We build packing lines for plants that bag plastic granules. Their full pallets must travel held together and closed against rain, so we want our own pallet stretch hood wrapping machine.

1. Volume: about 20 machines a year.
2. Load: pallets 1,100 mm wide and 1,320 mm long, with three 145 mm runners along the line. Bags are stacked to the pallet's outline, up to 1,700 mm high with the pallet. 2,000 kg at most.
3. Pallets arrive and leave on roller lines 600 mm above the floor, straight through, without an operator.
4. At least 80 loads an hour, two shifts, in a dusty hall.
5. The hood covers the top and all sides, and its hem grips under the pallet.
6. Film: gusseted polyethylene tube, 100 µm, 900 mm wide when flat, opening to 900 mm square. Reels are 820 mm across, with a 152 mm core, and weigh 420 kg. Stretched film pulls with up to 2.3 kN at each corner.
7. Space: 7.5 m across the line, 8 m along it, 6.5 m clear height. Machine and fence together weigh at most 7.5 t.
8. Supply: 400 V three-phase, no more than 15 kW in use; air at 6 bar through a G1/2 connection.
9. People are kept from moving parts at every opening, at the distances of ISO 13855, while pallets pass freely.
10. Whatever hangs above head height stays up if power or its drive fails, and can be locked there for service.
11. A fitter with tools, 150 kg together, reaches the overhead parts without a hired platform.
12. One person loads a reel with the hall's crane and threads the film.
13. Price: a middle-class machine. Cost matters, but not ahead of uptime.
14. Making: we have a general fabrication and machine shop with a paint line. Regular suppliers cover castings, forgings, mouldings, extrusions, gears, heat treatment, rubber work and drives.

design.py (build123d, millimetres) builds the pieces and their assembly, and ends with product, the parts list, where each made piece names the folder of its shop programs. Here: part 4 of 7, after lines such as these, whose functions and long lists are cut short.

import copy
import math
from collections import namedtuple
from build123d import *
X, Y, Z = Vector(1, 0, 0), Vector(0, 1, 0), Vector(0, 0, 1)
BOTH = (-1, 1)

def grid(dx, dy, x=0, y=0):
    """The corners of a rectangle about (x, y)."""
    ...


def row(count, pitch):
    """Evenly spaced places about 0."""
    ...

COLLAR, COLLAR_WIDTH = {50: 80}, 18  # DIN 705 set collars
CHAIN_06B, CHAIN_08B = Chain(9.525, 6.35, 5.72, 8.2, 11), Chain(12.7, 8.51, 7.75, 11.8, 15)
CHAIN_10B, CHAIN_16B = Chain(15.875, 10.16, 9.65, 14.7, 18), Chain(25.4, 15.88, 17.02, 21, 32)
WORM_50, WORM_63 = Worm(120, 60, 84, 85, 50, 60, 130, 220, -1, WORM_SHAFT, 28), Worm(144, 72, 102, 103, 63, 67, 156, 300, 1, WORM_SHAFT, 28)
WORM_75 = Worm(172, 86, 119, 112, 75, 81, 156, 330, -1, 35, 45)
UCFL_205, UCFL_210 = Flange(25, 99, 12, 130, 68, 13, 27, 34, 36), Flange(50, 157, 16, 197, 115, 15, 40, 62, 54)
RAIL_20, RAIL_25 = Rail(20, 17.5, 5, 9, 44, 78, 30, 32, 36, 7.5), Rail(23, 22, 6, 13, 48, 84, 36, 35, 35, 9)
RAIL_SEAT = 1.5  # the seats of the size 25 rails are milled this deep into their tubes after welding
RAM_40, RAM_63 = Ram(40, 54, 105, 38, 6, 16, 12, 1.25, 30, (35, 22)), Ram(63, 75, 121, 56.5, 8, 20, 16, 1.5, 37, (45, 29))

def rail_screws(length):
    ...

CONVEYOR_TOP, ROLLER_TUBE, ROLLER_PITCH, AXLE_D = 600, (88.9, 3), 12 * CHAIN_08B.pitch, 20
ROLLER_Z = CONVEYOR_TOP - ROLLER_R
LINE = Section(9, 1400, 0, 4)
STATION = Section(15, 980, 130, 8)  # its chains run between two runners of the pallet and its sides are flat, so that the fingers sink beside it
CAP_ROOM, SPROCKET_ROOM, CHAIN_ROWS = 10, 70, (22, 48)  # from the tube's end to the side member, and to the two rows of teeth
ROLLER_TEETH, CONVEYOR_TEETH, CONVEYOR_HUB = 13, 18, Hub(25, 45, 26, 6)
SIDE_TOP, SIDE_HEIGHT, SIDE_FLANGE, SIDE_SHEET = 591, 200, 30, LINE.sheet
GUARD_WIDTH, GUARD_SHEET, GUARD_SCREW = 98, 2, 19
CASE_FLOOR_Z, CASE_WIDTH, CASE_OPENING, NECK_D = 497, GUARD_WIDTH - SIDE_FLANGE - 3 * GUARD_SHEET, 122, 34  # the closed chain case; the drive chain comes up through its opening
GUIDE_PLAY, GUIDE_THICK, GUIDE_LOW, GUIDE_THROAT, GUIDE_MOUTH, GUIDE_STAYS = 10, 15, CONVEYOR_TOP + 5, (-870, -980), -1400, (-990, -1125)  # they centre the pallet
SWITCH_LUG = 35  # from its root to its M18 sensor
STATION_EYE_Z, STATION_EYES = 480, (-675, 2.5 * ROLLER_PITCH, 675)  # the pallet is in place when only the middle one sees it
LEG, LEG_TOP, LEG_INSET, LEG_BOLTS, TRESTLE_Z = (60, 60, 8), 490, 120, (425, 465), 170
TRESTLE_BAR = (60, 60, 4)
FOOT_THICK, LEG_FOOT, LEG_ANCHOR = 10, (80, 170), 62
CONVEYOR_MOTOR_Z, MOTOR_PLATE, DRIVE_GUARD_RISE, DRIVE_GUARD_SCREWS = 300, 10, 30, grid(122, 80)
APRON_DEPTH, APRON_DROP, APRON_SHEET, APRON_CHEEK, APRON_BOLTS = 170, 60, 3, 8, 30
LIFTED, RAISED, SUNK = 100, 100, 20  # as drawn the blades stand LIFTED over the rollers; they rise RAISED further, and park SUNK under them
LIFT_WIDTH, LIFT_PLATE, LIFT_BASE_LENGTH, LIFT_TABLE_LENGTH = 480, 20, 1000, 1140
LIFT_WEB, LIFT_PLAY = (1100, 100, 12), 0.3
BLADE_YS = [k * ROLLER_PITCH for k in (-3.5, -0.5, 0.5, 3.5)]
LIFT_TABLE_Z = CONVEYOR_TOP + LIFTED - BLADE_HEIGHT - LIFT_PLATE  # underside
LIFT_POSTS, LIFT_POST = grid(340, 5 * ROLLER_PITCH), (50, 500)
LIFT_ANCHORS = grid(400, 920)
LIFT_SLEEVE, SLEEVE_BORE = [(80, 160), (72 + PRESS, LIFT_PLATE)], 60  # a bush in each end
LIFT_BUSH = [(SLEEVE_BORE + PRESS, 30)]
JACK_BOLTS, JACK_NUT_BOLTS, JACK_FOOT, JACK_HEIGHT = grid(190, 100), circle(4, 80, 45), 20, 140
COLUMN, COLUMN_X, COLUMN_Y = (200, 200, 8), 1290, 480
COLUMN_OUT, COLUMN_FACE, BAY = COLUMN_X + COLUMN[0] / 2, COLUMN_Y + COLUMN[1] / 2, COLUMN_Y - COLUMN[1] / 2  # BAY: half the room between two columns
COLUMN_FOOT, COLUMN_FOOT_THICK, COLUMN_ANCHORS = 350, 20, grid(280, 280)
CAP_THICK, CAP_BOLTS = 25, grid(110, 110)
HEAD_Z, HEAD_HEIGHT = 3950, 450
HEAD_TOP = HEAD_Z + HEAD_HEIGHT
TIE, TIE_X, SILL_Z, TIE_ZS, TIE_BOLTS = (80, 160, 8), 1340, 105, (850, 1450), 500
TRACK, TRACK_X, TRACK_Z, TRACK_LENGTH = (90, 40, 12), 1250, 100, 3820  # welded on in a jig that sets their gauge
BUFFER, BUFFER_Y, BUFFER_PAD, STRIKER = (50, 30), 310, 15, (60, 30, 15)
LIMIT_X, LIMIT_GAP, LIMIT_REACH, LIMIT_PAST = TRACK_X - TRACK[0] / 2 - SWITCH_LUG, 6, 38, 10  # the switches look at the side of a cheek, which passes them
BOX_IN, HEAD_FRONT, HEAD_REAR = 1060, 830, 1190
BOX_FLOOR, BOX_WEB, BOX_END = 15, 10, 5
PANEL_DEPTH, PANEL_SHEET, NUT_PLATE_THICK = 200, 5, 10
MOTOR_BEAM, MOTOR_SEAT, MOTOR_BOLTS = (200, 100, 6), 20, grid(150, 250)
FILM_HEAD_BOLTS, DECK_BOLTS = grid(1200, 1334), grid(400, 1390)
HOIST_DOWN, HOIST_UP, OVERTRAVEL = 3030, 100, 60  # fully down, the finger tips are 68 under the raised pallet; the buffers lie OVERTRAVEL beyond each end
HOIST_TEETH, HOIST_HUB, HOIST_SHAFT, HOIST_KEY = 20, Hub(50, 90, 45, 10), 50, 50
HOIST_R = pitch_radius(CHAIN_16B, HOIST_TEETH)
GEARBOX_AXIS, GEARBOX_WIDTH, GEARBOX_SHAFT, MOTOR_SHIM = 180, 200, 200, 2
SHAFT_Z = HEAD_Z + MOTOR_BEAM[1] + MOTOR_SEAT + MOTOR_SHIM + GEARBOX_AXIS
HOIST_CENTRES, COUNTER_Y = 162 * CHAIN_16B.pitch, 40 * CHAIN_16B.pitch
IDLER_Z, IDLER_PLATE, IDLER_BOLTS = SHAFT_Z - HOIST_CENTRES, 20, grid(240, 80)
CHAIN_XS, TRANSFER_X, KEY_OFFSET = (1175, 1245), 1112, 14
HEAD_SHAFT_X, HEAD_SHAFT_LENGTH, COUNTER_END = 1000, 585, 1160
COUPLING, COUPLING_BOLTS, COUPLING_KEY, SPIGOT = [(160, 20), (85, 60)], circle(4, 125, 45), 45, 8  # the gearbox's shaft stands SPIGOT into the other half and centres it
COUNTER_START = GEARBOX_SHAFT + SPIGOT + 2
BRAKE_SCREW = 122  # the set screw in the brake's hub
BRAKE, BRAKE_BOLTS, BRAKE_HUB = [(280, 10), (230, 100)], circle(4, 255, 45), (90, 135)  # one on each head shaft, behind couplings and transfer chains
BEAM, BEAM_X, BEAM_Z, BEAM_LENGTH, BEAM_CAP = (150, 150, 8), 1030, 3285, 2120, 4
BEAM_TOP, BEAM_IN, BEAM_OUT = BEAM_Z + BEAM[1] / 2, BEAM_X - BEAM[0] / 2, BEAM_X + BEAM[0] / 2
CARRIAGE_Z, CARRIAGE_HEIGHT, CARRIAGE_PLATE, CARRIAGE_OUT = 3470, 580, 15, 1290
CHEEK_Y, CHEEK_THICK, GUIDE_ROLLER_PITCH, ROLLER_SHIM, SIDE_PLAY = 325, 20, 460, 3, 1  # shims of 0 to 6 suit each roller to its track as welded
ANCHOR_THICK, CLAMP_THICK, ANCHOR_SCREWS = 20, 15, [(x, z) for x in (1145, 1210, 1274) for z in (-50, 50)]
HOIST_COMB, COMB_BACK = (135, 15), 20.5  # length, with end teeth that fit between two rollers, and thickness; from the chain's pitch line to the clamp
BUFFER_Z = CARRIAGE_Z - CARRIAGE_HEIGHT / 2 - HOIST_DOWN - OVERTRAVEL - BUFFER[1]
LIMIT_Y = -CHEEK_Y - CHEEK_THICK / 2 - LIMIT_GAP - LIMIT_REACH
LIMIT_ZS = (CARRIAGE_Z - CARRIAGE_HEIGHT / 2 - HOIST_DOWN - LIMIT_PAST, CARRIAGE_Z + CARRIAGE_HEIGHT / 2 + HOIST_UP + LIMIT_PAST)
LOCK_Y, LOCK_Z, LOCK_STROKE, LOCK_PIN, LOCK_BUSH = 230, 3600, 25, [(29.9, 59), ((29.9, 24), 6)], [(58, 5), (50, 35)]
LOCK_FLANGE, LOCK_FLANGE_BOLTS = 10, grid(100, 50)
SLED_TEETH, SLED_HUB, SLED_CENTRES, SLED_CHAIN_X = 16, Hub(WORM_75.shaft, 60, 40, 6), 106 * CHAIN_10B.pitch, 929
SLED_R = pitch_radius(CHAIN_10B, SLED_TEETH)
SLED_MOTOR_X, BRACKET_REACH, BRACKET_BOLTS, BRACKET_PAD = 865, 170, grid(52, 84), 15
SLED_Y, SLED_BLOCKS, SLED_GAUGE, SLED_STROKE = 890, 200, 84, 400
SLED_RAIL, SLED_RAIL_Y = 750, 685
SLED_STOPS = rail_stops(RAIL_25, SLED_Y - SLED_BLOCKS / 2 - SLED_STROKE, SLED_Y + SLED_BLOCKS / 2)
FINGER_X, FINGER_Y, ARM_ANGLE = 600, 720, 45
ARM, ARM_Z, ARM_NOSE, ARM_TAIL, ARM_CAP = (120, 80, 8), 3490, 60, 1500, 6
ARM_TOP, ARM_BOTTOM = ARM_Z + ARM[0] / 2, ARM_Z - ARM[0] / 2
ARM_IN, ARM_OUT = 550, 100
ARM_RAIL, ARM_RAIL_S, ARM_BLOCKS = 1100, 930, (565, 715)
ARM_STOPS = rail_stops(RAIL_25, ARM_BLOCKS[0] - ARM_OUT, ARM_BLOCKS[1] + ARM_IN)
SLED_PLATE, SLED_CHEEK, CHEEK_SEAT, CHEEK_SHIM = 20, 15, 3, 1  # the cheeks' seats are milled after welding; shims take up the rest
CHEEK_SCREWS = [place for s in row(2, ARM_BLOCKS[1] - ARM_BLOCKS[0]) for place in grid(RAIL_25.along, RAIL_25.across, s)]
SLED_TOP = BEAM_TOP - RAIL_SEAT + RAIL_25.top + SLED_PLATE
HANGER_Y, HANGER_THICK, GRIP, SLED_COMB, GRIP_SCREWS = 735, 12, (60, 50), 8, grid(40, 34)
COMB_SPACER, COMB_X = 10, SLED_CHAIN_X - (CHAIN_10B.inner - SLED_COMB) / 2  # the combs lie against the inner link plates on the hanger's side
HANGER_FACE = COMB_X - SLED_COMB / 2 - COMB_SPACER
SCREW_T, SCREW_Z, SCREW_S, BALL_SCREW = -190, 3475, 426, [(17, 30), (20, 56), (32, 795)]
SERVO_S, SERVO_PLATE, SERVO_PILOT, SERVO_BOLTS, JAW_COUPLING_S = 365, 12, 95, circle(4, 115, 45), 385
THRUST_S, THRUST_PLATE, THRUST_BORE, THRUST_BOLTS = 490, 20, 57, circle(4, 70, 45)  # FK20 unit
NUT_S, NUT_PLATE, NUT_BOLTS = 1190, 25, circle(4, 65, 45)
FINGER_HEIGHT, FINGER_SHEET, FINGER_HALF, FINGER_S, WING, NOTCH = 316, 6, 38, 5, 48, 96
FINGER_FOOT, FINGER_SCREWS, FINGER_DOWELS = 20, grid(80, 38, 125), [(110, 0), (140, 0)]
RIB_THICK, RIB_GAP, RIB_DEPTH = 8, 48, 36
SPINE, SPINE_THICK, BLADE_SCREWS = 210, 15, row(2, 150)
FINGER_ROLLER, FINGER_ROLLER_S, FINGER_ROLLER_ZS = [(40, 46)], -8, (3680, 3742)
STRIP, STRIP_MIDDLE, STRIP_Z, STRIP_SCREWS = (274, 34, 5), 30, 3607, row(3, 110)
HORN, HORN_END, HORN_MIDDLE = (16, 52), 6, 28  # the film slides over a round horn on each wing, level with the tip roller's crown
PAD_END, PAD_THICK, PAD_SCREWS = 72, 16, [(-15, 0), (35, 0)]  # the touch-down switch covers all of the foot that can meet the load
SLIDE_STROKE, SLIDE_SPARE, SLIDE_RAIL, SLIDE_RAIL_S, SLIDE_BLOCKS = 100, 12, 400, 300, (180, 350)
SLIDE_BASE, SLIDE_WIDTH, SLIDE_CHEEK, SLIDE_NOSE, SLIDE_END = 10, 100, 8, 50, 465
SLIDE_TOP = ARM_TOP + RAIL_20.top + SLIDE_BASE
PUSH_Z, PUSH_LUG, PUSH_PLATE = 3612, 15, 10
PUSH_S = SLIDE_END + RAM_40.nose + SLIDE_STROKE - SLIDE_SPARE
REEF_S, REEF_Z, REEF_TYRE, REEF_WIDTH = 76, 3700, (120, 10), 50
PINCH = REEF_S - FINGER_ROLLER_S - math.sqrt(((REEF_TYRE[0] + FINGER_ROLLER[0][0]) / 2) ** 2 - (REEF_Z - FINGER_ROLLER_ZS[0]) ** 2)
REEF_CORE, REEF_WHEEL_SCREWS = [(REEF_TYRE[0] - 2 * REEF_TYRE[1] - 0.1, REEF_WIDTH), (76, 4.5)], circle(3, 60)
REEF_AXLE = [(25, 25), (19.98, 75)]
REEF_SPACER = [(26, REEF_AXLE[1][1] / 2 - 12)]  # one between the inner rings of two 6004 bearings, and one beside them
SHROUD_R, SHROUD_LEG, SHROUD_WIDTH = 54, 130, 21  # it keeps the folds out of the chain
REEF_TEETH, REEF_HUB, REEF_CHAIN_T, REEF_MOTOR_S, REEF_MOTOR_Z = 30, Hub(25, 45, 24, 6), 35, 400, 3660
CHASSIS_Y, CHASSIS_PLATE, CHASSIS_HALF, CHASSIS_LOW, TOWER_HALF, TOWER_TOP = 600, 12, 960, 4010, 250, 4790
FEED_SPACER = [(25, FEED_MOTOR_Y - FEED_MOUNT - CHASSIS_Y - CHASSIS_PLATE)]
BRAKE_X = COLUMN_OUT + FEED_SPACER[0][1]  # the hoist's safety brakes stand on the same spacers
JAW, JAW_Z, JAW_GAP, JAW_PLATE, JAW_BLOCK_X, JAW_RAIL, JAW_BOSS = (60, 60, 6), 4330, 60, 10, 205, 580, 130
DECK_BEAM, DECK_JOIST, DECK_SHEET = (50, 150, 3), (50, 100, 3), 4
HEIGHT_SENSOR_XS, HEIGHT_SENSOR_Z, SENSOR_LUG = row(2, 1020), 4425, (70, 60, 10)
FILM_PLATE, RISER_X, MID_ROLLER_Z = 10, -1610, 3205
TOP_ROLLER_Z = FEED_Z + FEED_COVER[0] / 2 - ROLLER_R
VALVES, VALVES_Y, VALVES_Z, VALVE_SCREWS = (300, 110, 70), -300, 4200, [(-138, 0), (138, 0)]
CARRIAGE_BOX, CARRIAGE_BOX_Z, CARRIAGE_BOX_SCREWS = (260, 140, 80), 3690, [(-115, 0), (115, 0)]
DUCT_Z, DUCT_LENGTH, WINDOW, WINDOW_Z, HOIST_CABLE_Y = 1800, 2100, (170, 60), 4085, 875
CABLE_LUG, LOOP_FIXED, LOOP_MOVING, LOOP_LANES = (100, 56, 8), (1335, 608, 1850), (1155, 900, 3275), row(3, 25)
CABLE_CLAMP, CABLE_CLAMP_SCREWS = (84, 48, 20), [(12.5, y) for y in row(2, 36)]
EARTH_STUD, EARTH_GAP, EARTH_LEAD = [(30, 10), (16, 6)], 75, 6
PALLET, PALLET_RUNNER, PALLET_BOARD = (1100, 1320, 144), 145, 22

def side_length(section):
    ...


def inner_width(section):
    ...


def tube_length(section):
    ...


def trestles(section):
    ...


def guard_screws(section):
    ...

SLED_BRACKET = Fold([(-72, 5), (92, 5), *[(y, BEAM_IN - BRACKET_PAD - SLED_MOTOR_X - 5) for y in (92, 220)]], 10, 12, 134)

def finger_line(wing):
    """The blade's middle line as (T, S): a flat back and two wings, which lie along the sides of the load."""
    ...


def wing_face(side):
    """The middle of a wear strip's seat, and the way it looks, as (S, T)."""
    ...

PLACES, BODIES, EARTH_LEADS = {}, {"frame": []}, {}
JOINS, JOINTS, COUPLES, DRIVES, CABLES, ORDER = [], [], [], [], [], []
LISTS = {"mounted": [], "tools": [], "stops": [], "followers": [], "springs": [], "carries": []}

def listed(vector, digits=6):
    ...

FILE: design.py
class Bench:
    """A frame of reference, which may be mirrored. It places copies and notes their body, joins and step of assembly."""

    def __init__(self):
        self.origin, self.axes, self.body, self.steps = Vector(), (X, Y, Z), "frame", ORDER

    def way(self, v):
        return sum((axis * part for axis, part in zip(self.axes, Vector(v))), Vector())

    def point(self, p):
        return self.origin + self.way(p)

    def at(self, origin=(0, 0, 0), x=X, y=Y, z=Z):
        other = copy.copy(self)
        other.origin, other.axes = self.point(origin), (self.way(x), self.way(y), self.way(z))
        return other

    def on(self, body):
        other = copy.copy(self)
        other.body = body
        return other

    def aside(self):
        """The same frame, for a group that is built on the side."""
        other = copy.copy(self)
        other.steps = []
        return other

    def bring(self, group, name, way=Z, travel=300):
        self.steps.append({"group": name, "steps": group.steps})
        self.step(["@" + name], way, travel)

    def place(self, name, point=(0, 0, 0), x=None, y=None, z=None, **joins):
        """One copy. Two of its axes are given; in a mirrored frame the piece is symmetric about their plane."""
        if x is not None and y is not None:
            along, up = self.way(x), self.way(x).cross(self.way(y))
        elif y is not None:
            along, up = self.way(y).cross(self.way(z)), self.way(z)
        else:
            z = Z if z is None else z
            along, up = self.way(x if x is not None else X if abs(z.X) < 0.01 else Z), self.way(z)
        PLACES.setdefault(name, []).append(Location(Plane(self.point(point), x_dir=along, z_dir=up)))
        one = f"{name}-{len(PLACES[name])}"
        BODIES.setdefault(self.body, []).append(one)
        for kind, others in joins.items():
            JOINS.extend([one, other, kind] for other in ([others] if isinstance(others, str) else others))
        return one

    def step(self, names, way=Z, travel=100):
        how = {"in_place": way} if isinstance(way, str) else {"path": [listed(self.way(v)) for v in way]} if isinstance(way, list) else {"from": listed(self.way(way)), "travel": travel}
        self.steps.append({"put": list(names), **(how if self.steps else {})})

    def put(self, name, where=(0, 0, 0), way=Z, travel=100, **more):
        """One step: a copy at a point, or a copy at each of a list of points."""
        names = [self.place(name, point, **more) for point in (where if isinstance(where, list) else [where])]
        self.step(names, way, travel)
        return names if isinstance(where, list) else names[0]

    def screws(self, name, points, way=Z, then=()):
        """Screws whose heads bear at the points and look along way; then: further moves on their way out."""
        travel = int(name.rpartition("x")[2]) + 2
        return self.put(name, points, [way * travel, *then] if then else way, travel, z=way)

    def joint(self, name, kind, point, axis, limits=None, **more):
        """A joint on this bench's body; returns the bench of the body that it moves."""
        JOINTS.append({"name": name, "type": kind, "on": self.body, "moves": name, "at": listed(self.point(point)), "axis": listed(self.way(axis)), **({"range": list(limits)} if limits else {}), **more})
        moved = self.on(name)
        moved.axis = self.way(axis)
        return moved

    def via(self, point):
        """A point with its body."""
        return [self.body, listed(self.point(point))]


def bolt_down(feet, places, d=12, thick=FOOT_THICK):
    """Floor anchors in the feet's holes. Each is wedged in the slab and its nut clamps the foot, for which "rests" stands"""
    LISTS["mounted"] += feet
    floor, seats = Bench(), [(foot, spot(foot, (*place, 0))) for foot in feet for place in places]
    floor.step([floor.place(f"Floor anchor M{d}", (seat.X, seat.Y, thick), rests=foot) for foot, seat in seats], Z, 40)


def set_rivet_nuts(bench, d, points, way, host):
    """Threads for a thin wall that faces way; the bulge behind the wall is left off"""
    bench.put(f"Rivet nut M{d}", points, way, 20, z=-way, crimp=host)


def weld_earth_stud(bench, lead, point, way, host):
    EARTH_LEADS.setdefault(lead, []).append(bench.put("Earth stud", point, way, 40, z=way, weld=host))


def drive(moving, by, rated, peak, speed, brake=False):
    DRIVES.append({"joint": moving.body, "by": list(by), "rated": rated, "peak": peak, "speed": speed, "brake": brake})


def couple(follower, driver, between, **how):
    COUPLES.append({"follows": follower.body, "drive": driver.body, "between": list(between), **how})


def haul(wheel, slide, run):
    """Millimetres a degree by which a wheel moves a slide that is clamped to its chain or belt; run: from its axis to that run."""
    return round(math.radians(wheel.axis.cross(run).dot(slide.axis)), 5)


def fit_gearmotor(face, turning, name, worm, wall, travel=90):
    """A worm gearmotor behind a plate. face: its origin is on the case's face, Z runs through the plate, X along the motor, Y toward the worm."""
    pair = face.place(name, (0, 0, -worm.width / 2), x=X, y=Y), face.on(turning.body).place(name + " shaft")
    face.step(pair, -Z, travel)
    face.screws("Screw M8x20", [(x, y, wall) for x, y in grid(worm.bolts, worm.bolts)])
    return pair


def fit_wheel(seat, name, hub, way=Z, then=()):
    """A keyed wheel at the origin of seat, its hub toward -Z, locked by its set screw."""
    wheel = seat.put(name, way=way, travel=hub.length + 22)
    lock_hub(seat, hub, then)
    return wheel


def lock_hub(seat, hub, then=()):
    length = 8 if hub.screw == 6 else 16
    seat.screws(f"Set screw M{hub.screw}x{length}", [(-hub.bore / 2 - length, 0, hub.screw - hub.length)], -X, then)


def fit_flange_bearing(face, turning, unit, screw, nuts=0, travel=80):
    """A flange bearing on the face z = 0; nuts: the wall's thickness, where its bolts go through."""
    inner = face.on(turning.body)
    face.step([face.place(f"Flange bearing {unit.bore}"), inner.place(f"Flange bearing {unit.bore} insert", x=-Y)], Z, travel)
    if nuts:
        face.put(f"Nut M{unit.bolt}", [(x, 0, -nuts) for x in row(2, unit.span)], Y, 300, z=-Z)
    face.screws(screw, [(x, 0, unit.foot) for x in row(2, unit.span)])
    inner.screws("Set screw M6x8", [(0, unit.bore / 2 + 8, unit.ring_height - 5)], Y)


def fit_idler(face, turning, name, reach, screw=None):
    """An idler whose inner ring stands on the face z = 0; reach: to the middle of its teeth, and to the ring's end."""
    pair = face.on(turning.body).place(name, (0, 0, reach[0])), face.place(name + " ring")
    face.step(pair, Z, 20)
    if screw:
        face.screws(screw, [(0, 0, reach[1])])
    return pair[0]


def fit_collar(seat, bore, way=Z, travel=300):
    seat.put(f"Collar {bore}", way=way, travel=travel)
    seat.screws("Set screw M10x16", [(-bore / 2 - 16, 0, COLLAR_WIDTH / 2)], -X)


def fit_rail(face, name, rail, length, screw, blocks, travel=60):
    """A rail along X on the face z = 0, with its blocks: (bench of the body, place along the rail)."""
    size = 20 if rail is RAIL_20 else 25
    face.step([face.place(name), *[face.on(moving.body).place(f"Rail block {size}", (x, 0, 0)) for moving, x in blocks]], Z, travel)
    face.screws(screw, [(x, 0, rail.seat) for x in rail_screws(length)], then=[Z * 30])


def fit_cylinder(face, moving, name, ram, wall, out=0, travel=70):
    """A cylinder behind a plate, its rod along +Z and out by so much; past a rod that is out, the screws come from the sides."""
    pair = face.place(name), face.on(moving.body).place(name + " rod", (0, 0, ram.nose + out))
    face.step(pair, -Z, travel)
    for side in BOTH:
        face.screws(f"Screw M{ram.screw}x20", [(side * ram.bolts / 2, y, wall) for y in row(2, ram.bolts)], then=[X * side * 100, Y * 250] if out else ())
    return pair


JACK = "ball screw jack 25 kN, screw 40 x 10, worm 5:1, with 400 V 2.2 kW brake motor and absolute encoder"

def build_lift(site):
    base = site.aside()
    foot = base.put("Lift base", (0, 0, LIFT_PLATE / 2))
    base.put("Lift post", [(x, y, LIFT_PLATE) for x, y in LIFT_POSTS])
    base.screws("Sunk screw M12x40", [(x, y, 0) for x, y in LIFT_POSTS], -Z)
    site.bring(base, "lift base")
    bolt_down([foot], LIFT_ANCHORS, 20, LIFT_PLATE)
    for x, y in LIFT_POSTS[::3]:
        fit_collar(site.at((x, y, LIFT_TABLE_Z - LIFT_SLEEVE[0][1] - LIFTED - SUNK - COLLAR_WIDTH)), LIFT_POST[0], travel=LIFT_POST[1])
    lift = site.joint("lift", "slide", (0, 0, LIFT_TABLE_Z), Z, (-LIFTED - SUNK, RAISED))
    spindle = site.joint("jack screw", "hinge", (0, 0, JACK_HEIGHT), Z)
    jack, screw = site.place("Jack", (0, 0, LIFT_PLATE)), spindle.place("Jack screw", (0, 0, LIFT_PLATE + JACK_HEIGHT - 120))
    nut = lift.place("Jack nut", (0, 0, LIFT_TABLE_Z))
    site.step([jack, screw, nut], Z, 600)
    site.screws("Bolt M12x35", [(x, y, LIFT_PLATE + JACK_FOOT) for x, y in JACK_BOLTS])
    top = lift.aside()
    table = top.put("Lift table", (0, 0, LIFT_TABLE_Z + LIFT_PLATE / 2))
    webs = top.put("Lift web", [(x, 0, LIFT_TABLE_Z) for x in row(2, LIFT_WIDTH - LIFT_WEB[2])], -Z, x=Y, y=Z, weld=table)
    blades = top.put("Lift blade", [(0, y, LIFT_TABLE_Z + LIFT_PLATE) for y in BLADE_YS], x=X, y=Z, weld=[table, *webs])
    for x, y in LIFT_POSTS:
        sleeve = top.put("Lift sleeve", (x, y, LIFT_TABLE_Z - LIFT_SLEEVE[0][1]), -Z, press=table)
        top.put("Lift bush", (x, y, LIFT_TABLE_Z - LIFT_SLEEVE[0][1]), -Z, press=sleeve)
        top.put("Lift bush", (x, y, LIFT_TABLE_Z + LIFT_PLATE - LIFT_BUSH[0][1]), press=sleeve)
    site.bring(top, "lift table", Z, 400)
    for x, y in JACK_NUT_BOLTS:
        lift.screws("Screw M8x25", [(x, y, LIFT_TABLE_Z - 12)], -Z, [Z * -LIFT_WEB[1], X * 12 * x])
    for x, y in LIFT_POSTS[::3]:
        fit_collar(site.at((x, y, LIFT_TABLE_Z + LIFT_PLATE + RAISED)), LIFT_POST[0])
    couple(spindle, lift, (screw, nut), ratio=-36, unit=True)
    drive(lift, (jack, screw), 25000, 40000, 47, brake=True)
    LISTS["tools"].append({"on": table, "at": [0, 0, CONVEYOR_TOP + LIFTED], "payload_kg": 2000})
    LISTS["carries"].append({"on": blades, "newtons": 20000})


def fit_line_side(web, driven):
    """X points away from the rollers. The driven side is welded into a closed case for the chains."""
    if not driven:
        web.put("Line side", (0, 0, ROLLER_Z), X, y=X, z=Z)
        return
    case = web.aside()
    member = case.put("Line side", (0, 0, ROLLER_Z), y=X, z=Z)
    floor = case.put("Chain floor", (-CASE_WIDTH / 2, 0, CASE_FLOOR_Z), -X, weld=member)
    case.put("Chain skirt", (-CASE_WIDTH - GUARD_SHEET / 2, 0, ROLLER_Z), -X, x=Y, y=Z, weld=floor)
    web.bring(case, member, X, 100)


def fit_station_side(web, sensing):
    """X points away from the rollers."""
    side, inside = web.aside(), inner_width(STATION) / 2
    member = side.put("Station side", (STATION.sheet / 2, 0, ROLLER_Z), x=Y, y=Z)
    stays = side.put("Guide stay", [(STATION.sheet, y, GUIDE_LOW) for y in GUIDE_STAYS], X, x=X, y=Z, weld=member)
    side.put("Centring guide", (PALLET[0] / 2 + GUIDE_PLAY - inside, GUIDE_THROAT[0], GUIDE_LOW + GUIDE_THICK / 2), x=X, y=Y, weld=stays)
    if sensing:
        side.put("Switch lug", [(-SWITCH_LUG, y, STATION_EYE_Z + SENSOR_LUG[2] / 2) for y in STATION_EYES], -X, weld=member)
        side.put("Station photocell", [(-SWITCH_LUG, y, STATION_EYE_Z) for y in STATION_EYES], -Z, z=-Z)
    web.bring(side, member, X, 100)


def build_conveyor(bench, name, kind, section):
    """One section along Y with its chains on the +X side, driven at its first roller."""
    start = -section.width / 2
    end, webs = start + tube_length(section), {-1: start - CAP_ROOM, 1: start - CAP_ROOM + inner_width(section)}
    leg_bolt, axle_bolt = ("Screw M8x20", "Bolt M10x25") if section.stub else ("Bolt M8x16", "Bolt M10x20")
    ys = row(section.rollers, ROLLER_PITCH)
    motor_x = end + CHAIN_ROWS[0] - 67
    for k, y in enumerate(trestles(section)):
        trestle = bench.aside()
        bar = trestle.put(kind + " trestle bar", (webs[-1] + LEG[0], y, TRESTLE_Z), z=X, y=Z)
        legs = {side: x - side * LEG[0] / 2 for side, x in webs.items()}
        feet = []
        for side, x in legs.items():
            leg = trestle.put("Conveyor leg", (x, y, FOOT_THICK), X * side, x=X * side, weld=bar)
            feet.append(trestle.put("Conveyor foot", (x, y, FOOT_THICK / 2), -Z, x=X, y=Y, weld=leg))
        if k == 0:
            trestle.put("Conveyor motor plate", (motor_x + MOTOR_PLATE / 2, ys[0], CONVEYOR_MOTOR_Z), x=Y, y=Z, weld=bar)
            weld_earth_stud(trestle, name, (motor_x - 200, y, TRESTLE_Z + TRESTLE_BAR[1] / 2), Z, bar)
        bench.bring(trestle, f"{name} trestle {k + 1}")
        bolt_down(feet, [(0, LEG_ANCHOR)])
    forward = X * -bench.way(X).X  # a positive turn carries the pallet toward +Y
    driver = bench.joint(name, "hinge", (motor_x, ys[0], CONVEYOR_MOTOR_Z), forward)
    face = bench.at((motor_x, ys[0], CONVEYOR_MOTOR_Z), Y, Z, X)
    drive(driver, fit_gearmotor(face, driver, "Gearmotor 750 W", WORM_63, MOTOR_PLATE), 130, 220, 214, brake=True)
    wheel = fit_wheel(face.at((0, 0, 67)).on(name), "Conveyor sprocket", CONVEYOR_HUB)
    for side, x in webs.items():
        (fit_station_side if section.stub else fit_line_side)(bench.at((x, 0, 0), X * side), side > 0)
        bench.screws(leg_bolt, [(x + side * section.sheet, y, z) for y in trestles(section) for z in LEG_BOLTS], X * side)
    chains = []
    for k, y in enumerate(ys):
        fixed = bench.aside()
        roller = fixed.joint(f"{name} roller {k + 1}", "hinge", (0, y, ROLLER_Z), forward)
        shell = roller.put(kind + " roller tube", (start, y, ROLLER_Z), z=X)
        head = roller.put("Roller sprocket hub" if section.stub else "Roller sprocket head", (end, y, ROLLER_Z), X, z=X, weld=shell)
        if section.stub:
            stub = roller.put(kind + " roller stub", (end + SPROCKET_ROOM, y, ROLLER_Z), X, z=X, weld=head)
            roller.put("Roller cap", (-start, y, ROLLER_Z), X, z=X, crimp=stub)
        roller.put("Roller cap", (start, y, ROLLER_Z), -X, z=-X, crimp=shell)
        fixed.put(kind + " roller axle", (webs[-1], y, ROLLER_Z), -X, inner_width(section), z=X)
        bench.bring(fixed, roller.body, Z, 100)
        if k:
            chains.append(bench.place("Roller chain", (end + CHAIN_ROWS[k % 2], y, ROLLER_Z), x=-Y, y=Z))
        else:
            chains.append(bench.place("Conveyor drive chain", (end + CHAIN_ROWS[0], y, CONVEYOR_MOTOR_Z), x=Z, y=Y))
        couple(roller, driver, (head, wheel), belt=chains[-1])
        driver, wheel = roller, head
    for side, x in webs.items():
        bench.screws(axle_bolt, [(x + side * section.sheet, y, ROLLER_Z) for y in ys], X * side)
    bench.step(chains, "threaded")
    if not section.stub:
        bench.put(kind + " chain guard", (webs[1], 0, SIDE_TOP), y=X, z=Z)
        bench.screws("Button screw M4x8", [(webs[1] + GUARD_SCREW, y, SIDE_TOP + GUARD_SHEET) for y in guard_screws(section)])
    face.put("Drive guard", (0, DRIVE_GUARD_RISE, MOTOR_PLATE), [Y * -110, Z * 200], x=Y, z=Z)
    face.screws("Button screw M6x10", [(*place, MOTOR_PLATE + GUARD_SHEET) for place in DRIVE_GUARD_SCREWS])


def build_conveyors(site):
    first, length = (STATION.rollers + LINE.rollers) / 2 * ROLLER_PITCH, LINE.rollers * ROLLER_PITCH
    build_conveyor(site.at((0, -first, 0)), "infeed", "Line", LINE)
    build_conveyor(site, "station", "Station", STATION)
    build_conveyor(site.at((0, first, 0)), "outfeed", "Line", LINE)
    entry = site.at((0, -first - length, 0), -X, -Y)
    build_conveyor(entry, "entry", "Line", LINE)
    nose = entry.at(((SPROCKET_ROOM - CAP_ROOM) / 2, side_length(LINE) / 2, 0))
    apron = nose.aside()
    sheet = apron.put("Apron", (0, 0, SIDE_TOP + APRON_SHEET / 2))
    apron.put("Apron cheek", [(x, 0, 0) for x in row(2, inner_width(LINE) - APRON_CHEEK)], -Z, x=Y, y=Z, weld=sheet)
    nose.bring(apron, "apron", Y)
    for side in BOTH:
        nose.screws("Bolt M8x16", [(side * (inner_width(LINE) / 2 + SIDE_SHEET), -APRON_BOLTS, z) for z in LEG_BOLTS], X * side)


HOIST_MOTOR = "helical-bevel gear motor size 77, 24:1, 400 V 5.5 kW, with spring brake and multiturn encoder"
SAFETY_BRAKE = "spring-applied safety brake 630 Nm, 24 V 100 W, with release monitoring"
CYLINDER_LOCK = "pneumatic cylinder ISO 15552 40 x 25 with reed switches"


def sides(site):
    """The right and the left half; X points away from the conveyor on both."""
    return {"right": site, "left": site.at(x=-X)}


def two(joint, value):
    return {f"{hand} {joint}": value for hand in ("right", "left")}


def four(joint, value):
    return {f"{end} {name}": value for end in ("front", "rear") for name in two(joint, value)}


def weld_side_frame(side, hand):
    frame = side.aside()
    sill = frame.put("Sill", (TIE_X, -BAY, SILL_Z), z=Y, x=X)
    columns = [frame.put("Column", (COLUMN_X, end * COLUMN_Y, COLUMN_FOOT_THICK), Y * end, y=-X, z=Z, weld=sill) for end in BOTH]
    frame.put("Side tie", [(TIE_X, -BAY, z) for z in TIE_ZS], X, z=Y, x=X, weld=columns)
    tie = frame.put("Lock tie", (TIE_X, -BAY, LOCK_Z), X, z=Y, x=X, weld=columns)
    frame.put("Lock bush", (TIE_X - TIE[0] / 2 - LOCK_BUSH[0][1], LOCK_Y, LOCK_Z), -X, z=X, weld=tie)
    feet, tracks = [], []
    for end, column in zip(BOTH, columns):
        feet.append(frame.put("Column foot", (COLUMN_X, end * COLUMN_Y, COLUMN_FOOT_THICK / 2), -Z, weld=column))
        frame.put("Column cap", (COLUMN_X, end * COLUMN_Y, HEAD_Z - CAP_THICK / 2), weld=column)
        tracks.append(frame.put("Guide track", (TRACK_X, end * BAY, TRACK_Z), -X, 150, y=Y * -end, z=Z, weld=column))
        frame.put("Buffer pad", (TRACK_X, end * BUFFER_Y, BUFFER_Z - BUFFER_PAD / 2), -X, 200, x=X, y=Y * end, weld=[sill, column])
    frame.put("Switch lug", [(LIMIT_X, LIMIT_Y + SENSOR_LUG[2] / 2, z) for z in LIMIT_ZS], -X, x=X, y=Z, weld=tracks[0])
    weld_earth_stud(frame, hand + " frame", (COLUMN_OUT, -COLUMN_Y, HEAD_Z - EARTH_GAP), X, columns[0])
    if hand == "right":
        weld_earth_stud(frame, "supply", (COLUMN_OUT, -COLUMN_Y, DUCT_Z - 200), X, columns[0])
    frame.put("Cable duct", (COLUMN_OUT + DECK_BEAM[0] / 2, COLUMN_Y, DUCT_Z), X, weld=columns[1])
    frame.put("Cable lug", LOOP_FIXED, Y, weld=columns[1])
    return frame, columns, feet


def build_side(side, hand):
    """Stands one side frame, lowers its carriage into the tracks and fits the two corner units."""
    frame, columns, feet = weld_side_frame(side, hand)
    if hand == "left":
        weld_film_brackets(frame, columns)
    side.bring(frame, hand + " side frame", X)
    bolt_down(feet, COLUMN_ANCHORS, 20, COLUMN_FOOT_THICK)
    side.put("Buffer", [(TRACK_X, end * BUFFER_Y, BUFFER_Z) for end in BOTH], Z, 20)
    side.put("Limit switch", [(LIMIT_X, LIMIT_Y, z) for z in LIMIT_ZS], -Y, z=-Y, x=Z)
    seat = TIE_X - TIE[0] / 2 - IDLER_PLATE
    side.put("Idler plate", (seat + IDLER_PLATE / 2, 0, SILL_Z), -X, x=Y, y=Z)
    side.screws("Bolt M12x35", [(seat, y, SILL_Z + z) for y, z in IDLER_BOLTS], -X)
    idlers, pitch = [], CHAIN_XS[1] - CHAIN_XS[0]
    for k, x in enumerate(CHAIN_XS[::-1]):
        idler = side.joint(f"{hand} hoist idler {k + 1}", "hinge", (x, 0, IDLER_Z), X)
        idlers.insert(0, (idler, fit_idler(side.at((x + pitch / 2, 0, IDLER_Z), Y, Z, -X), idler, "Hoist idler", (pitch / 2, pitch))))
    side.put("Idler washer", (seat - 2 * pitch, 0, IDLER_Z), -X, z=-X)
    side.screws("Bolt M20x160", [(seat - 2 * pitch - 3, 0, IDLER_Z)], -X)

    carriage = side.joint("hoist" if hand == "right" else "left carriage", "slide", (TRACK_X, 0, CARRIAGE_Z), Z, (-HOIST_DOWN - OVERTRAVEL, HOIST_UP + OVERTRAVEL))
    bench = carriage.aside()
    back = bench.put("Carriage plate", (BEAM_OUT + CARRIAGE_PLATE / 2, 0, CARRIAGE_Z), x=Y, y=Z)
    beam = bench.put("Side beam", (BEAM_X, -BEAM_LENGTH / 2, BEAM_Z), -X, z=Y, y=Z, weld=back)
    anchor = bench.put("Chain anchor", (TRACK_X, -HOIST_R - (CHAIN_16B.plate + ANCHOR_THICK) / 2, CARRIAGE_Z), X, x=X, y=Z, weld=back)
    cheeks = bench.put("Carriage cheek", [(TRACK_X, end * CHEEK_Y, CARRIAGE_Z) for end in BOTH], X, x=X, y=Z, weld=back)
    bench.put("Lock lug", (CARRIAGE_OUT - CHEEK_THICK / 2, LOCK_Y, LOCK_Z), X, x=Y, y=Z, weld=cheeks[1])
    for end, cheek in zip(BOTH, cheeks):
        bench.put("Buffer striker", [(TRACK_X, end * (CHEEK_Y - (CHEEK_THICK + STRIKER[1]) / 2), CARRIAGE_Z + z) for z in row(2, CARRIAGE_HEIGHT - STRIKER[2])], X, weld=cheek)
        bench.put("Beam cap", (BEAM_X, end * (BEAM_LENGTH + BEAM_CAP) / 2, BEAM_Z), Y * end, x=X, y=Z, weld=beam)
    for pad, y in (("Bracket pad", -SLED_CENTRES / 2 - BRACKET_REACH), ("Idler pad", SLED_CENTRES / 2)):
        bench.put(pad, (BEAM_IN - BRACKET_PAD / 2, y, BEAM_Z), -X, x=Y, y=Z, weld=beam)
    bench.put("Cable lug", LOOP_MOVING, X, weld=beam)
    fit_sensor_box(bench.at((BEAM_OUT, 0, CARRIAGE_BOX_Z), Y, Z, -X), "Carriage box", CARRIAGE_BOX_SCREWS)
    for end in BOTH:
        heights = [CARRIAGE_Z + z for z in row(2, GUIDE_ROLLER_PITCH)]
        bench.put("Roller shim", [(TRACK_X, end * (CHEEK_Y + CHEEK_THICK / 2), z) for z in heights], Y * end, z=Y * end)
        bench.put("Guide roller", [(TRACK_X, end * (CHEEK_Y + CHEEK_THICK / 2 + ROLLER_SHIM), z) for z in heights], Y * end, z=Y * end)
        bench.put("Nut M20", [(TRACK_X, end * (CHEEK_Y - CHEEK_THICK / 2), z) for z in heights], Y * -end, 30, z=Y * -end)
    side.bring(bench, hand + " lifting carriage", Z, 900)
    for holder, lug in ((side, LOOP_FIXED), (carriage, LOOP_MOVING)):
        fit_sensor_box(holder.at(Vector(lug) + Z * CABLE_LUG[2] / 2), "Cable clamp", CABLE_CLAMP_SCREWS)
    build_stretch_side(carriage, hand)

    lock = side.joint(hand + " hoist lock", "slide", (TIE_X, LOCK_Y, LOCK_Z), -X, (0, LOCK_STROKE))
    face = side.at((TIE_X + TIE[0] / 2 + LOCK_FLANGE, LOCK_Y, LOCK_Z), Y, Z, -X)
    unit = face.aside()
    unit.put("Lock flange", (0, 0, LOCK_FLANGE / 2))
    drive(lock, fit_cylinder(unit, lock, "Cylinder 40x25", RAM_40, LOCK_FLANGE), 630, 750, 100)
    unit.on(lock.body).put("Lock pin", (0, 0, RAM_40.nose))
    face.bring(unit, hand + " lock unit", -Z, 120)
    face.screws("Screw M8x20", [(x, y, 0) for x, y in LOCK_FLANGE_BOLTS], -Z)
    return carriage, anchor, idlers


def build_head_ring(site):
    ring = site.aside()
    beam = ring.put("Motor beam", (-BOX_IN, COUNTER_Y, HEAD_Z + MOTOR_BEAM[1] / 2), z=X, y=Z)
    ring.put("Motor seat", (0, COUNTER_Y, HEAD_Z + MOTOR_BEAM[1] + MOTOR_SEAT / 2), weld=beam)
    inner = []
    for hand, side in sides(ring).items():
        inner.append(side.put("Box inner web", (BOX_IN + BOX_WEB / 2, 0, SHAFT_Z), X, x=Y, y=Z, weld=beam))
        floor = side.put("Box floor", (COLUMN_X, 0, HEAD_Z + BOX_FLOOR / 2), X, x=X, y=Y, weld=inner[-1])
        outer = side.put("Box outer web", (COLUMN_OUT - BOX_WEB / 2, 0, SHAFT_Z), X, x=Y, y=Z, weld=floor)
        for y, way in ((BOX_END / 2 - HEAD_FRONT, -Y), (HEAD_REAR - BOX_END / 2, Y)):
            side.put("Box end", ((BOX_IN + COLUMN_OUT) / 2, y, HEAD_Z + HEAD_HEIGHT / 2), way, x=X, y=Z, weld=[inner[-1], outer])
        weld_earth_stud(side, hand + " frame", (COLUMN_OUT, -COLUMN_Y, HEAD_Z + EARTH_GAP), X, outer)
        if hand == "right":
            weld_earth_stud(side, "deck", (COLUMN_OUT, -COLUMN_Y, HEAD_TOP - EARTH_GAP), X, outer)
        else:
            side.put("Top roller bracket", [(-RISER_X, y, TOP_ROLLER_Z) for y in row(2, 2 * COLUMN_FACE + FILM_PLATE)], X, x=-X, y=Z, weld=outer)
    for end in BOTH:
        panel = ring.put("Head panel", (0, end * HEAD_FRONT, HEAD_Z + HEAD_HEIGHT / 2), Z, 500, y=Y * -end, z=Z, weld=inner)
        ring.put("Nut plate", [(x, y, HEAD_TOP - PANEL_SHEET - NUT_PLATE_THICK / 2) for x, y in FILM_HEAD_BOLTS + DECK_BOLTS if y * end > 0], [Z * -20, Y * -end * 200], weld=panel)
    weld_earth_stud(ring, "film head", (BOX_IN, CHASSIS_Y - 2 * EARTH_GAP, JAW_Z), -X, inner[0])
    site.bring(ring, "head ring")
    for side in sides(site).values():
        side.screws("Bolt M16x45", [(COLUMN_X + x, end * COLUMN_Y + y, HEAD_Z + BOX_FLOOR) for x, y in CAP_BOLTS for end in BOTH])
        side.put("Buffer", [(TRACK_X, end * BUFFER_Y, HEAD_Z) for end in BOTH], -Z, 20, z=-Z)
        fit_sensor_box(side.at((BOX_IN, VALVES_Y, VALVES_Z), Y, Z, -X), "Head valve terminal", VALVE_SCREWS)


def build_hoist(site, built):
    """Gearmotor, countershafts, transfer chains, head shafts and the four lifting chains."""
    counter, drawn_back = site.joint("countershaft", "hinge", (0, COUNTER_Y, SHAFT_Z), X), {}
    for hand, side in sides(site).items():
        carriage, anchor, idlers = built[hand]
        shaft = side.joint(hand + " head shaft", "hinge", (COLUMN_X, 0, SHAFT_Z), X)
        along = shaft.at((0, 0, SHAFT_Z), -Z, Y, X)  # Z along the shaft, keys downward
        back = side.on(counter.body).at((0, COUNTER_Y, SHAFT_Z), -Z, Y, X)
        xs = (TRANSFER_X, *CHAIN_XS)
        wheels = along.put("Hoist sprocket", [(0, 0, x) for x in xs], -X, 300, z=-Z)
        keyed = along.aside()
        keyed.put("Head shaft", (0, 0, HEAD_SHAFT_X))
        keyed.put("Key 14x9", [(0, 0, x + KEY_OFFSET) for x in xs], X)
        along.bring(keyed, hand + " keyed shaft", Z, HEAD_SHAFT_LENGTH)
        for x, way in ((BOX_IN, -X), (COLUMN_OUT, X)):
            fit_flange_bearing(side.at((x, 0, SHAFT_Z), Y, Z, way), shaft, UCFL_210, "Bolt M16x45", BOX_WEB, 160)
        for x in xs:
            lock_hub(along.at((0, 0, x), z=-Z), HOIST_HUB)
        along.put("Key 14x9", (0, 0, BRAKE_X + BRAKE_HUB[1] / 2), X)
        wall = side.at((BRAKE_X, 0, SHAFT_Z), -Z, Y, X)
        wall.put("Feed spacer", [(*place, -FEED_SPACER[0][1]) for place in BRAKE_BOLTS])
        wall.step([wall.place("Safety brake"), wall.on(shaft.body).place("Safety brake hub")], Z, 120)
        wall.screws("Screw M10x80", [(*place, BRAKE[0][1]) for place in BRAKE_BOLTS])
        along.screws("Set screw M10x16", [(-HOIST_SHAFT / 2 - 16, 0, BRAKE_X + BRAKE_SCREW)], -X)

        back.put("Countershaft", (0, 0, COUNTER_START), -Z, 150)
        fit_flange_bearing(side.at((BOX_IN, COUNTER_Y, SHAFT_Z), Y, Z, -X), counter, UCFL_210, "Bolt M16x45", BOX_WEB, 880)
        back.put("Key 14x9", [(0, 0, GEARBOX_SHAFT + COUPLING_KEY), (0, 0, TRANSFER_X + KEY_OFFSET)], [X * 12, Y * 50, X * -300])
        driver = fit_wheel(back.at((0, 0, TRANSFER_X), z=-Z), "Hoist sprocket", HOIST_HUB, -Z)
        drawn_back[back.put("Coupling half", (0, 0, GEARBOX_SHAFT), -Z, 90)] = listed(side.way(X * (SPIGOT + 1)))

        transfer = side.put("Transfer chain", (TRANSFER_X, 0, SHAFT_Z), "threaded", x=Y, y=Z)
        chains = side.put("Hoist chain", [(x, 0, IDLER_Z) for x in CHAIN_XS], "threaded", x=Z, y=Y)
        clamp, out = carriage.at((0, -HOIST_R, CARRIAGE_Z)).aside(), [Z * -500, X * 500]
        bridge = clamp.put("Anchor clamp", (TRACK_X, COMB_BACK + CLAMP_THICK / 2, 0), x=X, y=Z)
        clamp.put("Hoist comb", [(x, 0, 0) for x in CHAIN_XS], -Y, x=Z, y=Y, weld=bridge)
        clamp.put("Clamp sleeve", [(x, COMB_BACK, z) for x, z in ANCHOR_SCREWS], -Y, z=-Y, weld=bridge)
        carriage.bring(clamp, hand + " chain clamp", [Y * 40, *out])
        carriage.screws("Screw M10x65", [(x, COMB_BACK + CLAMP_THICK - HOIST_R, CARRIAGE_Z + z) for x, z in ANCHOR_SCREWS], Y, out)
        lead = haul(shaft, carriage, Y * -HOIST_R)
        if hand == "right":
            couple(shaft, carriage, (wheels[1], anchor), belt=chains[0], ratio=1 / lead)
            couple(counter, shaft, (driver, wheels[0]), belt=transfer)
        else:
            couple(shaft, counter, (wheels[0], driver), belt=transfer)
            couple(carriage, shaft, (anchor, wheels[1]), belt=chains[0], ratio=lead)
        for (idler, idle), wheel, chain in zip(idlers, wheels[1:], chains):
            couple(idler, shaft, (idle, wheel), belt=chain)

    unit = site.aside()
    pair = unit.place("Hoist gearmotor", (0, COUNTER_Y, SHAFT_Z), x=Y, y=Z), unit.on(counter.body).place("Hoist gearmotor shaft", (0, COUNTER_Y, SHAFT_Z), z=X, x=-Z)
    unit.step(pair)
    for side in sides(unit.on(counter.body)).values():
        end = side.at((GEARBOX_SHAFT, COUNTER_Y, SHAFT_Z), -Z, Y, -X)
        end.put("Coupling half", way=-Z)
        end.screws("Set screw M10x16", [(-HOIST_SHAFT / 2 - 16, 0, 50)], -X)
    site.put("Motor shim", [(0, COUNTER_Y + y, SHAFT_Z - GEARBOX_AXIS - MOTOR_SHIM / 2) for x, y in MOTOR_BOLTS if x > 0])
    site.bring(unit, "hoist motor unit")
    site.steps[-1]["aside"] = drawn_back  # the outer halves slide back along their keys, and then onto the spigots
    for x, y in MOTOR_BOLTS:
        site.screws("Bolt M16x45", [(x, COUNTER_Y + y, SHAFT_Z - GEARBOX_AXIS + 25)], then=[X * x, Z * 400])
    for side in sides(counter).values():
        end = side.at((GEARBOX_SHAFT, COUNTER_Y, SHAFT_Z), -Z, Y, X)
        for x, y in COUPLING_BOLTS:
            out = [Y * 1.2 * y, X * -400]
            end.screws("Bolt M12x55", [(x, y, COUPLING[0][1])], then=out)
            end.put("Nut M12", (x, y, -COUPLING[0][1]), [Z * -20, *out], z=-Z)
        end.screws("Set screw M10x16", [(-HOIST_SHAFT / 2 - 16, 0, 50)], -X)
    drive(built["right"][0], pair, 10200, 20000, 510, brake=True)


SERVO = "servo motor 400 V 1.5 kW, 4.8 Nm, 3000 rpm, with brake and absolute encoder"
THRUST_UNIT = "ball screw support bearing unit FK20 with locknut"
MOTOR_250 = "worm gear motor size 50, 15:1, 400 V 0.25 kW"


def fit_bearings(turning, fixed, size, seat, width, length, spacer):
    """Two bearings, length over their faces, pressed into a roller that stands on z = 0. Their inner rings slide on the axle, with a spacer between them."""
    still = turning.on(fixed.body)
    for z, way in ((0, -Z), (length - width, Z)):
        if z:
            still.put(spacer, (0, 0, width))
        turning.step([still.place(f"Bearing {size} inner", (0, 0, z)), turning.place(f"Bearing {size} outer", (0, 0, z), press=seat)], way, 30)


def build_finger(arm, name):
    finger = arm.aside()
    foot = finger.put("Finger foot", (0, 0, ARM_BOTTOM - FINGER_FOOT / 2))
    spine = finger.put("Finger spine", (FINGER_S - (FINGER_SHEET + SPINE_THICK) / 2, 0, ARM_BOTTOM + SPINE / 2), x=Y, y=Z, weld=foot)
    ribs = finger.put("Finger rib", [(0, t, ARM_BOTTOM) for t in row(2, RIB_GAP + RIB_THICK)], -X, x=X, y=Z, weld=[foot, spine])
    for role, z in zip(("counter roller", "tip roller"), FINGER_ROLLER_ZS):
        roller = finger.joint(f"{name} {role}", "hinge", (FINGER_ROLLER_S, 0, z), Y).at((FINGER_ROLLER_S, -FINGER_ROLLER[0][1] / 2, z), X, -Z, Y).aside()
        fit_bearings(roller, finger, 6001, roller.put("Finger roller"), 8, FINGER_ROLLER[0][1], "Finger spacer")
        for end, way in ((0, -Z), (FINGER_ROLLER[0][1], Z)):
            roller.on(finger.body).put("Finger shim", (0, 0, end), way, z=way)
        finger.bring(roller, roller.body, X, 60)
        finger.put("Roller pin", (FINGER_ROLLER_S, -32.5, z), Y, 70, z=Y, glue=ribs)  # with retaining compound
    shield = finger.aside()
    blade = shield.put("Finger blade", (0, 0, ARM_BOTTOM + FINGER_HEIGHT / 2), x=Z, z=X)
    t, s = finger_line(HORN_MIDDLE - HORN[1] / 2)[-1]
    for side in BOTH:
        shield.put("Finger horn", (s, side * t, ARM_BOTTOM + FINGER_HEIGHT + HORN[0] / 2), z=(-X).rotate(Axis.Z, -side * ARM_ANGLE), weld=blade)
    finger.bring(shield, name + " blade", X, 100)
    finger.screws("Sunk screw M6x20", [(FINGER_S + FINGER_SHEET / 2, 0, ARM_BOTTOM + SPINE / 2 + z) for z in BLADE_SCREWS], X)
    for seat, out in map(wing_face, BOTH):
        finger.put("Wear strip", seat + out * STRIP[2] / 2 + Z * STRIP_Z, out, x=Z, z=out)
        finger.screws("Sunk screw M5x10", [seat + out * STRIP[2] + Z * (STRIP_Z + z) for z in STRIP_SCREWS], out)
    arm.put("Dowel", [(s, t, ARM_BOTTOM - FINGER_FOOT) for s, t in FINGER_DOWELS], -Z, press=BODIES[arm.body][0])
    arm.bring(finger, name + " finger", -Z, 60)
    under = ARM_BOTTOM - FINGER_FOOT
    arm.screws("Screw M8x30", [(s, t, under) for s, t in FINGER_SCREWS], -Z)
    arm.put("Touch-down switch", (0, 0, under - PAD_THICK / 2), -Z, z=-Z)
    arm.screws("Screw M5x12", [(s, t, under - 4) for s, t in PAD_SCREWS], -Z)
    LISTS["tools"].append({"on": blade, "at": listed(arm.point((FINGER_S, 0, STRIP_Z))), "payload_kg": 0.5})  # a quarter of a hood
    LISTS["carries"].append({"on": [blade], "newtons": 2300, "way": listed(arm.way(-X))})  # the pull of the stretched film


def build_reefing(arm, name):
    slide = arm.joint(name + " roller slide", "slide", (SLIDE_RAIL_S, 0, ARM_TOP), X, (-PINCH, SLIDE_STROKE - SLIDE_SPARE))
    fit_rail(arm.at((SLIDE_RAIL_S, 0, ARM_TOP)), "Slide rail", RAIL_20, SLIDE_RAIL, "Screw M5x16", [(slide, s - SLIDE_RAIL_S) for s in SLIDE_BLOCKS])
    bench = slide.aside()
    base = bench.put("Slide base", (SLIDE_RAIL_S, 0, SLIDE_TOP - SLIDE_BASE / 2))
    bench.put("Slide lug", (SLIDE_END - PUSH_LUG / 2, 0, PUSH_Z), x=Y, y=Z, weld=base)
    for side, cheek in zip(BOTH, ("Slide short cheek", "Slide long cheek")):
        wall = bench.put(cheek, (REEF_S, side * (SLIDE_WIDTH + SLIDE_CHEEK) / 2, REEF_Z), Y * side, x=X, y=Z, weld=base)
    run = Vector(REEF_MOTOR_S - REEF_S, 0, REEF_MOTOR_Z - REEF_Z).normalized()
    nose = bench.at((REEF_S, SLIDE_WIDTH / 2 - GUARD_SHEET, REEF_Z), run, run.cross(Y), Y)
    side_wall = nose.put("Shroud plate", (0, 0, GUARD_SHEET / 2), Y, x=X, y=Y, weld=wall)
    nose.put("Chain shroud", (0, 0, -SHROUD_WIDTH / 2), -X, 200, y=X, z=Y, weld=side_wall)
    arm.bring(bench, name + " slide weldment", Z, 150)
    slide.screws("Screw M5x16", [(s, t, SLIDE_TOP) for middle in SLIDE_BLOCKS for s, t in grid(RAIL_20.along, RAIL_20.across, middle)])
    drive(slide, fit_cylinder(arm.at((PUSH_S, 0, PUSH_Z), Y, Z, -X), slide, "Cylinder 40x100", RAM_40, PUSH_PLATE, SLIDE_STROKE - SLIDE_SPARE, 150), 630, 750, 200)
    slide.put("Rod nut", (SLIDE_END - PUSH_LUG, 0, PUSH_Z), [X * -15, Z * 150], z=-X)

    downward = Y * -arm.way(X).cross(arm.way(Y)).Z  # a positive turn gathers the film
    motor = slide.joint(name + " reefing", "hinge", (REEF_MOTOR_S, 0, REEF_MOTOR_Z), downward)
    face = slide.at((REEF_MOTOR_S, SLIDE_WIDTH / 2 + SLIDE_CHEEK, REEF_MOTOR_Z), X, -Z, -Y)
    drive(motor, fit_gearmotor(face, motor, "Gearmotor 250 W", WORM_50, SLIDE_CHEEK), 20, 40, 560)
    sprocket = fit_wheel(motor.at((REEF_MOTOR_S, REEF_CHAIN_T, REEF_MOTOR_Z), X, Z, Y), "Reefing sprocket", REEF_HUB, -Z)
    roller = slide.joint(name + " reefing roller", "hinge", (REEF_S, 0, REEF_Z), downward).at((REEF_S, -REEF_WIDTH / 2, REEF_Z), X, -Z, Y).aside()
    core, length = roller.put("Reefing core"), REEF_WIDTH + REEF_CORE[1][1]
    roller.put("Reefing tyre", glue=core)
    fit_bearings(roller, slide, 6004, core, 12, REEF_AXLE[1][1] - REEF_SPACER[0][1], "Reefing spacer")
    wheel = roller.put("Reefing plate wheel", (0, 0, length + CHAIN_06B.width / 2))
    roller.screws("Screw M5x25", [(x, y, length + CHAIN_06B.width) for x, y in REEF_WHEEL_SCREWS])
    roller.on(slide.body).put("Reefing axle", (0, 0, -REEF_AXLE[0][1]), -Z)
    roller.on(slide.body).put("Reefing spacer", (0, 0, REEF_AXLE[1][1] - REEF_SPACER[0][1]))
    slide.bring(roller, roller.body, [run * (SHROUD_LEG + 65), Z * 150])
    for side in BOTH:
        slide.screws("Bolt M10x20", [(REEF_S, side * (SLIDE_WIDTH / 2 + SLIDE_CHEEK), REEF_Z)], Y * side)
    chain = slide.put("Reefing chain", (REEF_S, REEF_CHAIN_T, REEF_Z), "threaded", x=run, z=Y)
    couple(roller, motor, (wheel, sprocket), belt=chain)


def corner_frame(bench):
    return bench.at((FINGER_X, FINGER_Y, 0), X.rotate(Axis.Z, ARM_ANGLE), Y.rotate(Axis.Z, ARM_ANGLE))

def build_corner(beam, name, sled_name):
    """One corner on the +Y end of a side beam: sled, arm with its ball screw drive, finger and reefing slide."""
    sled = beam.joint(sled_name, "slide", (BEAM_X, SLED_Y, BEAM_TOP), Y, (-SLED_STROKE, 0))
    for x in row(2, SLED_GAUGE):
        fit_rail(beam.at((BEAM_X + x, SLED_RAIL_Y, BEAM_TOP - RAIL_SEAT), Y, -X), "Sled rail", RAIL_25, SLED_RAIL, "Screw M6x20", [(sled, SLED_Y + y - SLED_RAIL_Y) for y in row(2, SLED_BLOCKS)])
    beam.screws("Screw M10x12", [(BEAM_X + side * (SLED_GAUGE / 2 - across), y, BEAM_TOP) for y, across in SLED_STOPS for side in BOTH])
    bench = sled.aside()
    base = bench.put("Sled plate", (BEAM_X, SLED_Y, SLED_TOP - SLED_PLATE / 2), x=X, y=Y)
    bench.put("Chain hanger", (HANGER_FACE - HANGER_THICK / 2, HANGER_Y, BEAM_Z), -Z, x=Y, y=Z, weld=base)
    slant, inside, middle = corner_frame(bench), ARM[1] / 2 - RAIL_SEAT + RAIL_25.top, sum(ARM_BLOCKS) / 2
    outside = inside + CHEEK_SHIM + SLED_CHEEK - CHEEK_SEAT
    slant.put("Servo plate", (SERVO_S + SERVO_PLATE / 2, SCREW_T, SCREW_Z), x=Y, y=Z, weld=base)
    slant.put("Thrust plate", (THRUST_S - THRUST_PLATE / 2, SCREW_T, SCREW_Z), x=Y, y=Z, weld=base)
    slant.step([slant.place("Sled cheek", (middle, side * (outside - SLED_CHEEK / 2), ARM_Z), y=Z, z=Y * -side, weld=base) for side in BOTH])
    beam.bring(bench, name + " sled weldment", Z, 200)
    sled.screws("Washer screw M6x30", [(*place, SLED_TOP) for x, y in grid(SLED_GAUGE, SLED_BLOCKS, BEAM_X, SLED_Y) for place in grid(RAIL_25.across, RAIL_25.along, x, y)])

    square, sled = sled, corner_frame(sled)
    arm = sled.joint(name + " arm", "slide", (ARM_BLOCKS[0], 0, ARM_Z), X, (-ARM_IN, ARM_OUT))
    bench = arm.aside()
    boom = bench.put("Arm", (ARM_NOSE, 0, ARM_Z), z=X, x=Z)
    bench.put("Arm nose cap", (ARM_NOSE - ARM_CAP / 2, 0, ARM_Z), -X, x=Y, y=Z, weld=boom)
    bench.put("Arm tail cap", (ARM_TAIL + ARM_CAP / 2, 0, ARM_Z), X, x=Y, y=Z, weld=boom)
    bench.put("Nut bracket", (NUT_S - NUT_PLATE / 2, SCREW_T, SCREW_Z), x=Y, y=Z, weld=boom)
    bench.put("Cylinder bracket", (PUSH_S - PUSH_PLATE / 2, 0, PUSH_Z), x=Y, y=Z, weld=boom)
    for side in BOTH:
        face = bench.at((ARM_RAIL_S, side * (ARM[1] / 2 - RAIL_SEAT), ARM_Z), X, -Z, Y * side)
        fit_rail(face, "Arm rail", RAIL_25, ARM_RAIL, "Screw M6x20", [(sled, s - ARM_RAIL_S) for s in ARM_BLOCKS])
        face.screws("Screw M10x12", [(s - ARM_RAIL_S, across, RAIL_SEAT) for s, across in ARM_STOPS])
    bench.put("Tear sensor", (ARM_NOSE - ARM_CAP, 0, ARM_Z + 20), -X, z=-X)
    sled.bring(bench, name + " arm with rails", Z, 150)
    sled.put("Cheek shim", [(middle, t, ARM_Z) for t in row(2, 2 * inside + CHEEK_SHIM)], x=X, y=Z)
    for side in BOTH:
        sled.screws("Screw M6x20", [(middle + s, side * outside, ARM_Z + z) for s, z in CHEEK_SCREWS], Y * side, [Y * side * 8, Z * 200])

    line = sled.at((0, SCREW_T, SCREW_Z), Z, Y, X)  # Z along the ball screw
    spindle, rider = line.joint(name + " ball screw", "hinge", (0, 0, THRUST_S), Z), line.on(arm.body)
    ring = spindle.place("Thrust unit ring", (0, 0, SCREW_S + BALL_SCREW[0][1]))
    line.step([line.place("Thrust unit", (0, 0, THRUST_S)), ring], Z, 60)
    line.screws("Screw M6x35", [(x, y, THRUST_S + 22) for x, y in THRUST_BOLTS])
    pair = spindle.place("Ball screw", (0, 0, SCREW_S), press=ring), rider.place("Ball nut", (0, 0, NUT_S + 12))
    line.step(pair, Z, 800)
    rider.screws("Screw M8x25", [(x, y, NUT_S + 12) for x, y in NUT_BOLTS])
    spindle.put("Jaw coupling", (0, 0, JAW_COUPLING_S), -Z)
    servo = line.place("Arm servo", (0, 0, SERVO_S)), spindle.place("Arm servo shaft", (0, 0, SERVO_S - 120))
    line.step(servo, -Z, 50)
    line.screws("Screw M8x25", [(x, y, SERVO_S - 12) for x, y in SERVO_BOLTS], -Z, [Z * -220])
    spindle.screws("Set screw M6x8", [(8 + 19 / 2, 0, JAW_COUPLING_S + 12), (8 + 17 / 2, 0, JAW_COUPLING_S + 54)], X)
    couple(spindle, arm, pair, ratio=-36, unit=True)
    drive(arm, servo, 2700, 8000, 300, brake=True)
    build_finger(arm, name)
    build_reefing(arm, name)
    return square


def hitch_sled(sled, run):
    """Two combs lock the sled's hanger to the upper or the lower run of the chain."""
    hitch = sled.at((HANGER_FACE, HANGER_Y, BEAM_Z + run * SLED_R))
    for side in BOTH:
        out = [Z * side * 10, Y * -SLED_STROKE, X * -200]
        hitch.put("Comb spacer", (COMB_SPACER / 2, 0, side * GRIP_SCREWS[-1][1]), out, x=Y, y=Z)
        comb = hitch.put("Sled comb", (COMB_X - HANGER_FACE, 0, 0), out, x=Y, y=Z * side)
    hitch.screws("Screw M6x35", [(-HANGER_THICK, y, z) for y, z in GRIP_SCREWS], -X)
    return comb


def bolt_bracket(pad):
    """Holds a motor bracket on the pad whose face is z = 0."""
    pad.put("Bracket washer", [(*place, SLED_BRACKET.thick) for place in BRACKET_BOLTS], Z, 30)
    pad.screws("Bolt M12x25", [(*place, SLED_BRACKET.thick + 3) for place in BRACKET_BOLTS])


def build_stretch_side(carriage, hand):
    """The two corners of one side beam, and the chain loop that keeps them centred."""
    front = build_corner(carriage.at(y=-Y), "front " + hand, hand + " sleds")
    rear = build_corner(carriage, "rear " + hand, f"rear {hand} sled")
    motor = carriage.joint(hand + " sled sprocket", "hinge", (SLED_CHAIN_X, -SLED_CENTRES / 2, BEAM_Z), X)
    unit = carriage.at((SLED_MOTOR_X, -SLED_CENTRES / 2, BEAM_Z), Y, -Z, X).aside()
    unit.put("Sled motor bracket", y=-X, z=Z)
    drive(front, fit_gearmotor(unit, motor, "Gearmotor 1100 W", WORM_75, SLED_BRACKET.thick), 5000, 8000, 150, brake=True)  # 210 Nm on the sprocket
    sprocket = fit_wheel(unit.at((0, 0, SLED_CHAIN_X - SLED_MOTOR_X)).on(motor.body), "Sled sprocket", SLED_HUB, then=[X * -14, Y * -150])
    carriage.bring(unit, hand + " sled drive", -Z, 200)
    bolt_bracket(carriage.at((BEAM_IN - BRACKET_PAD, -SLED_CENTRES / 2 - BRACKET_REACH, BEAM_Z), Y, Z, -X))
    idler = carriage.joint(hand + " sled idler", "hinge", (SLED_CHAIN_X, SLED_CENTRES / 2, BEAM_Z), X)
    idle = fit_idler(carriage.at((BEAM_IN - BRACKET_PAD, SLED_CENTRES / 2, BEAM_Z), Y, Z, -X), idler, "Sled idler", (BEAM_IN - BRACKET_PAD - SLED_CHAIN_X, 22), "Bolt M12x35")
    chain = carriage.put("Sled chain", (SLED_CHAIN_X, -SLED_CENTRES / 2, BEAM_Z), "threaded", x=Y, y=Z)
    front_grip, rear_grip = hitch_sled(front, 1), hitch_sled(rear, -1)
    couple(motor, front, (sprocket, front_grip), belt=chain, ratio=1 / haul(motor, front, Z * SLED_R))
    couple(rear, motor, (rear_grip, sprocket), belt=chain, ratio=haul(motor, rear, Z * -SLED_R))
    couple(idler, motor, (idle, sprocket), belt=chain)


MOTOR_550 = "hollow-shaft worm gear motor size 50, 15:1, 400 V 0.55 kW, with brake and encoder"
MOTOR_370 = "worm gear motor size 50, 20:1, 400 V 0.37 kW, with multiturn absolute encoder"
CYLINDER_JAW, CYLINDER_KNIFE = "pneumatic cylinder ISO 15552 63 x 63 with reed switches", "rodless pneumatic cylinder 25 x 960 with reed switches"
SWING_ACTUATOR = "pneumatic rotary actuator cylinder, 180 degrees with adjustable stops, 2 Nm"
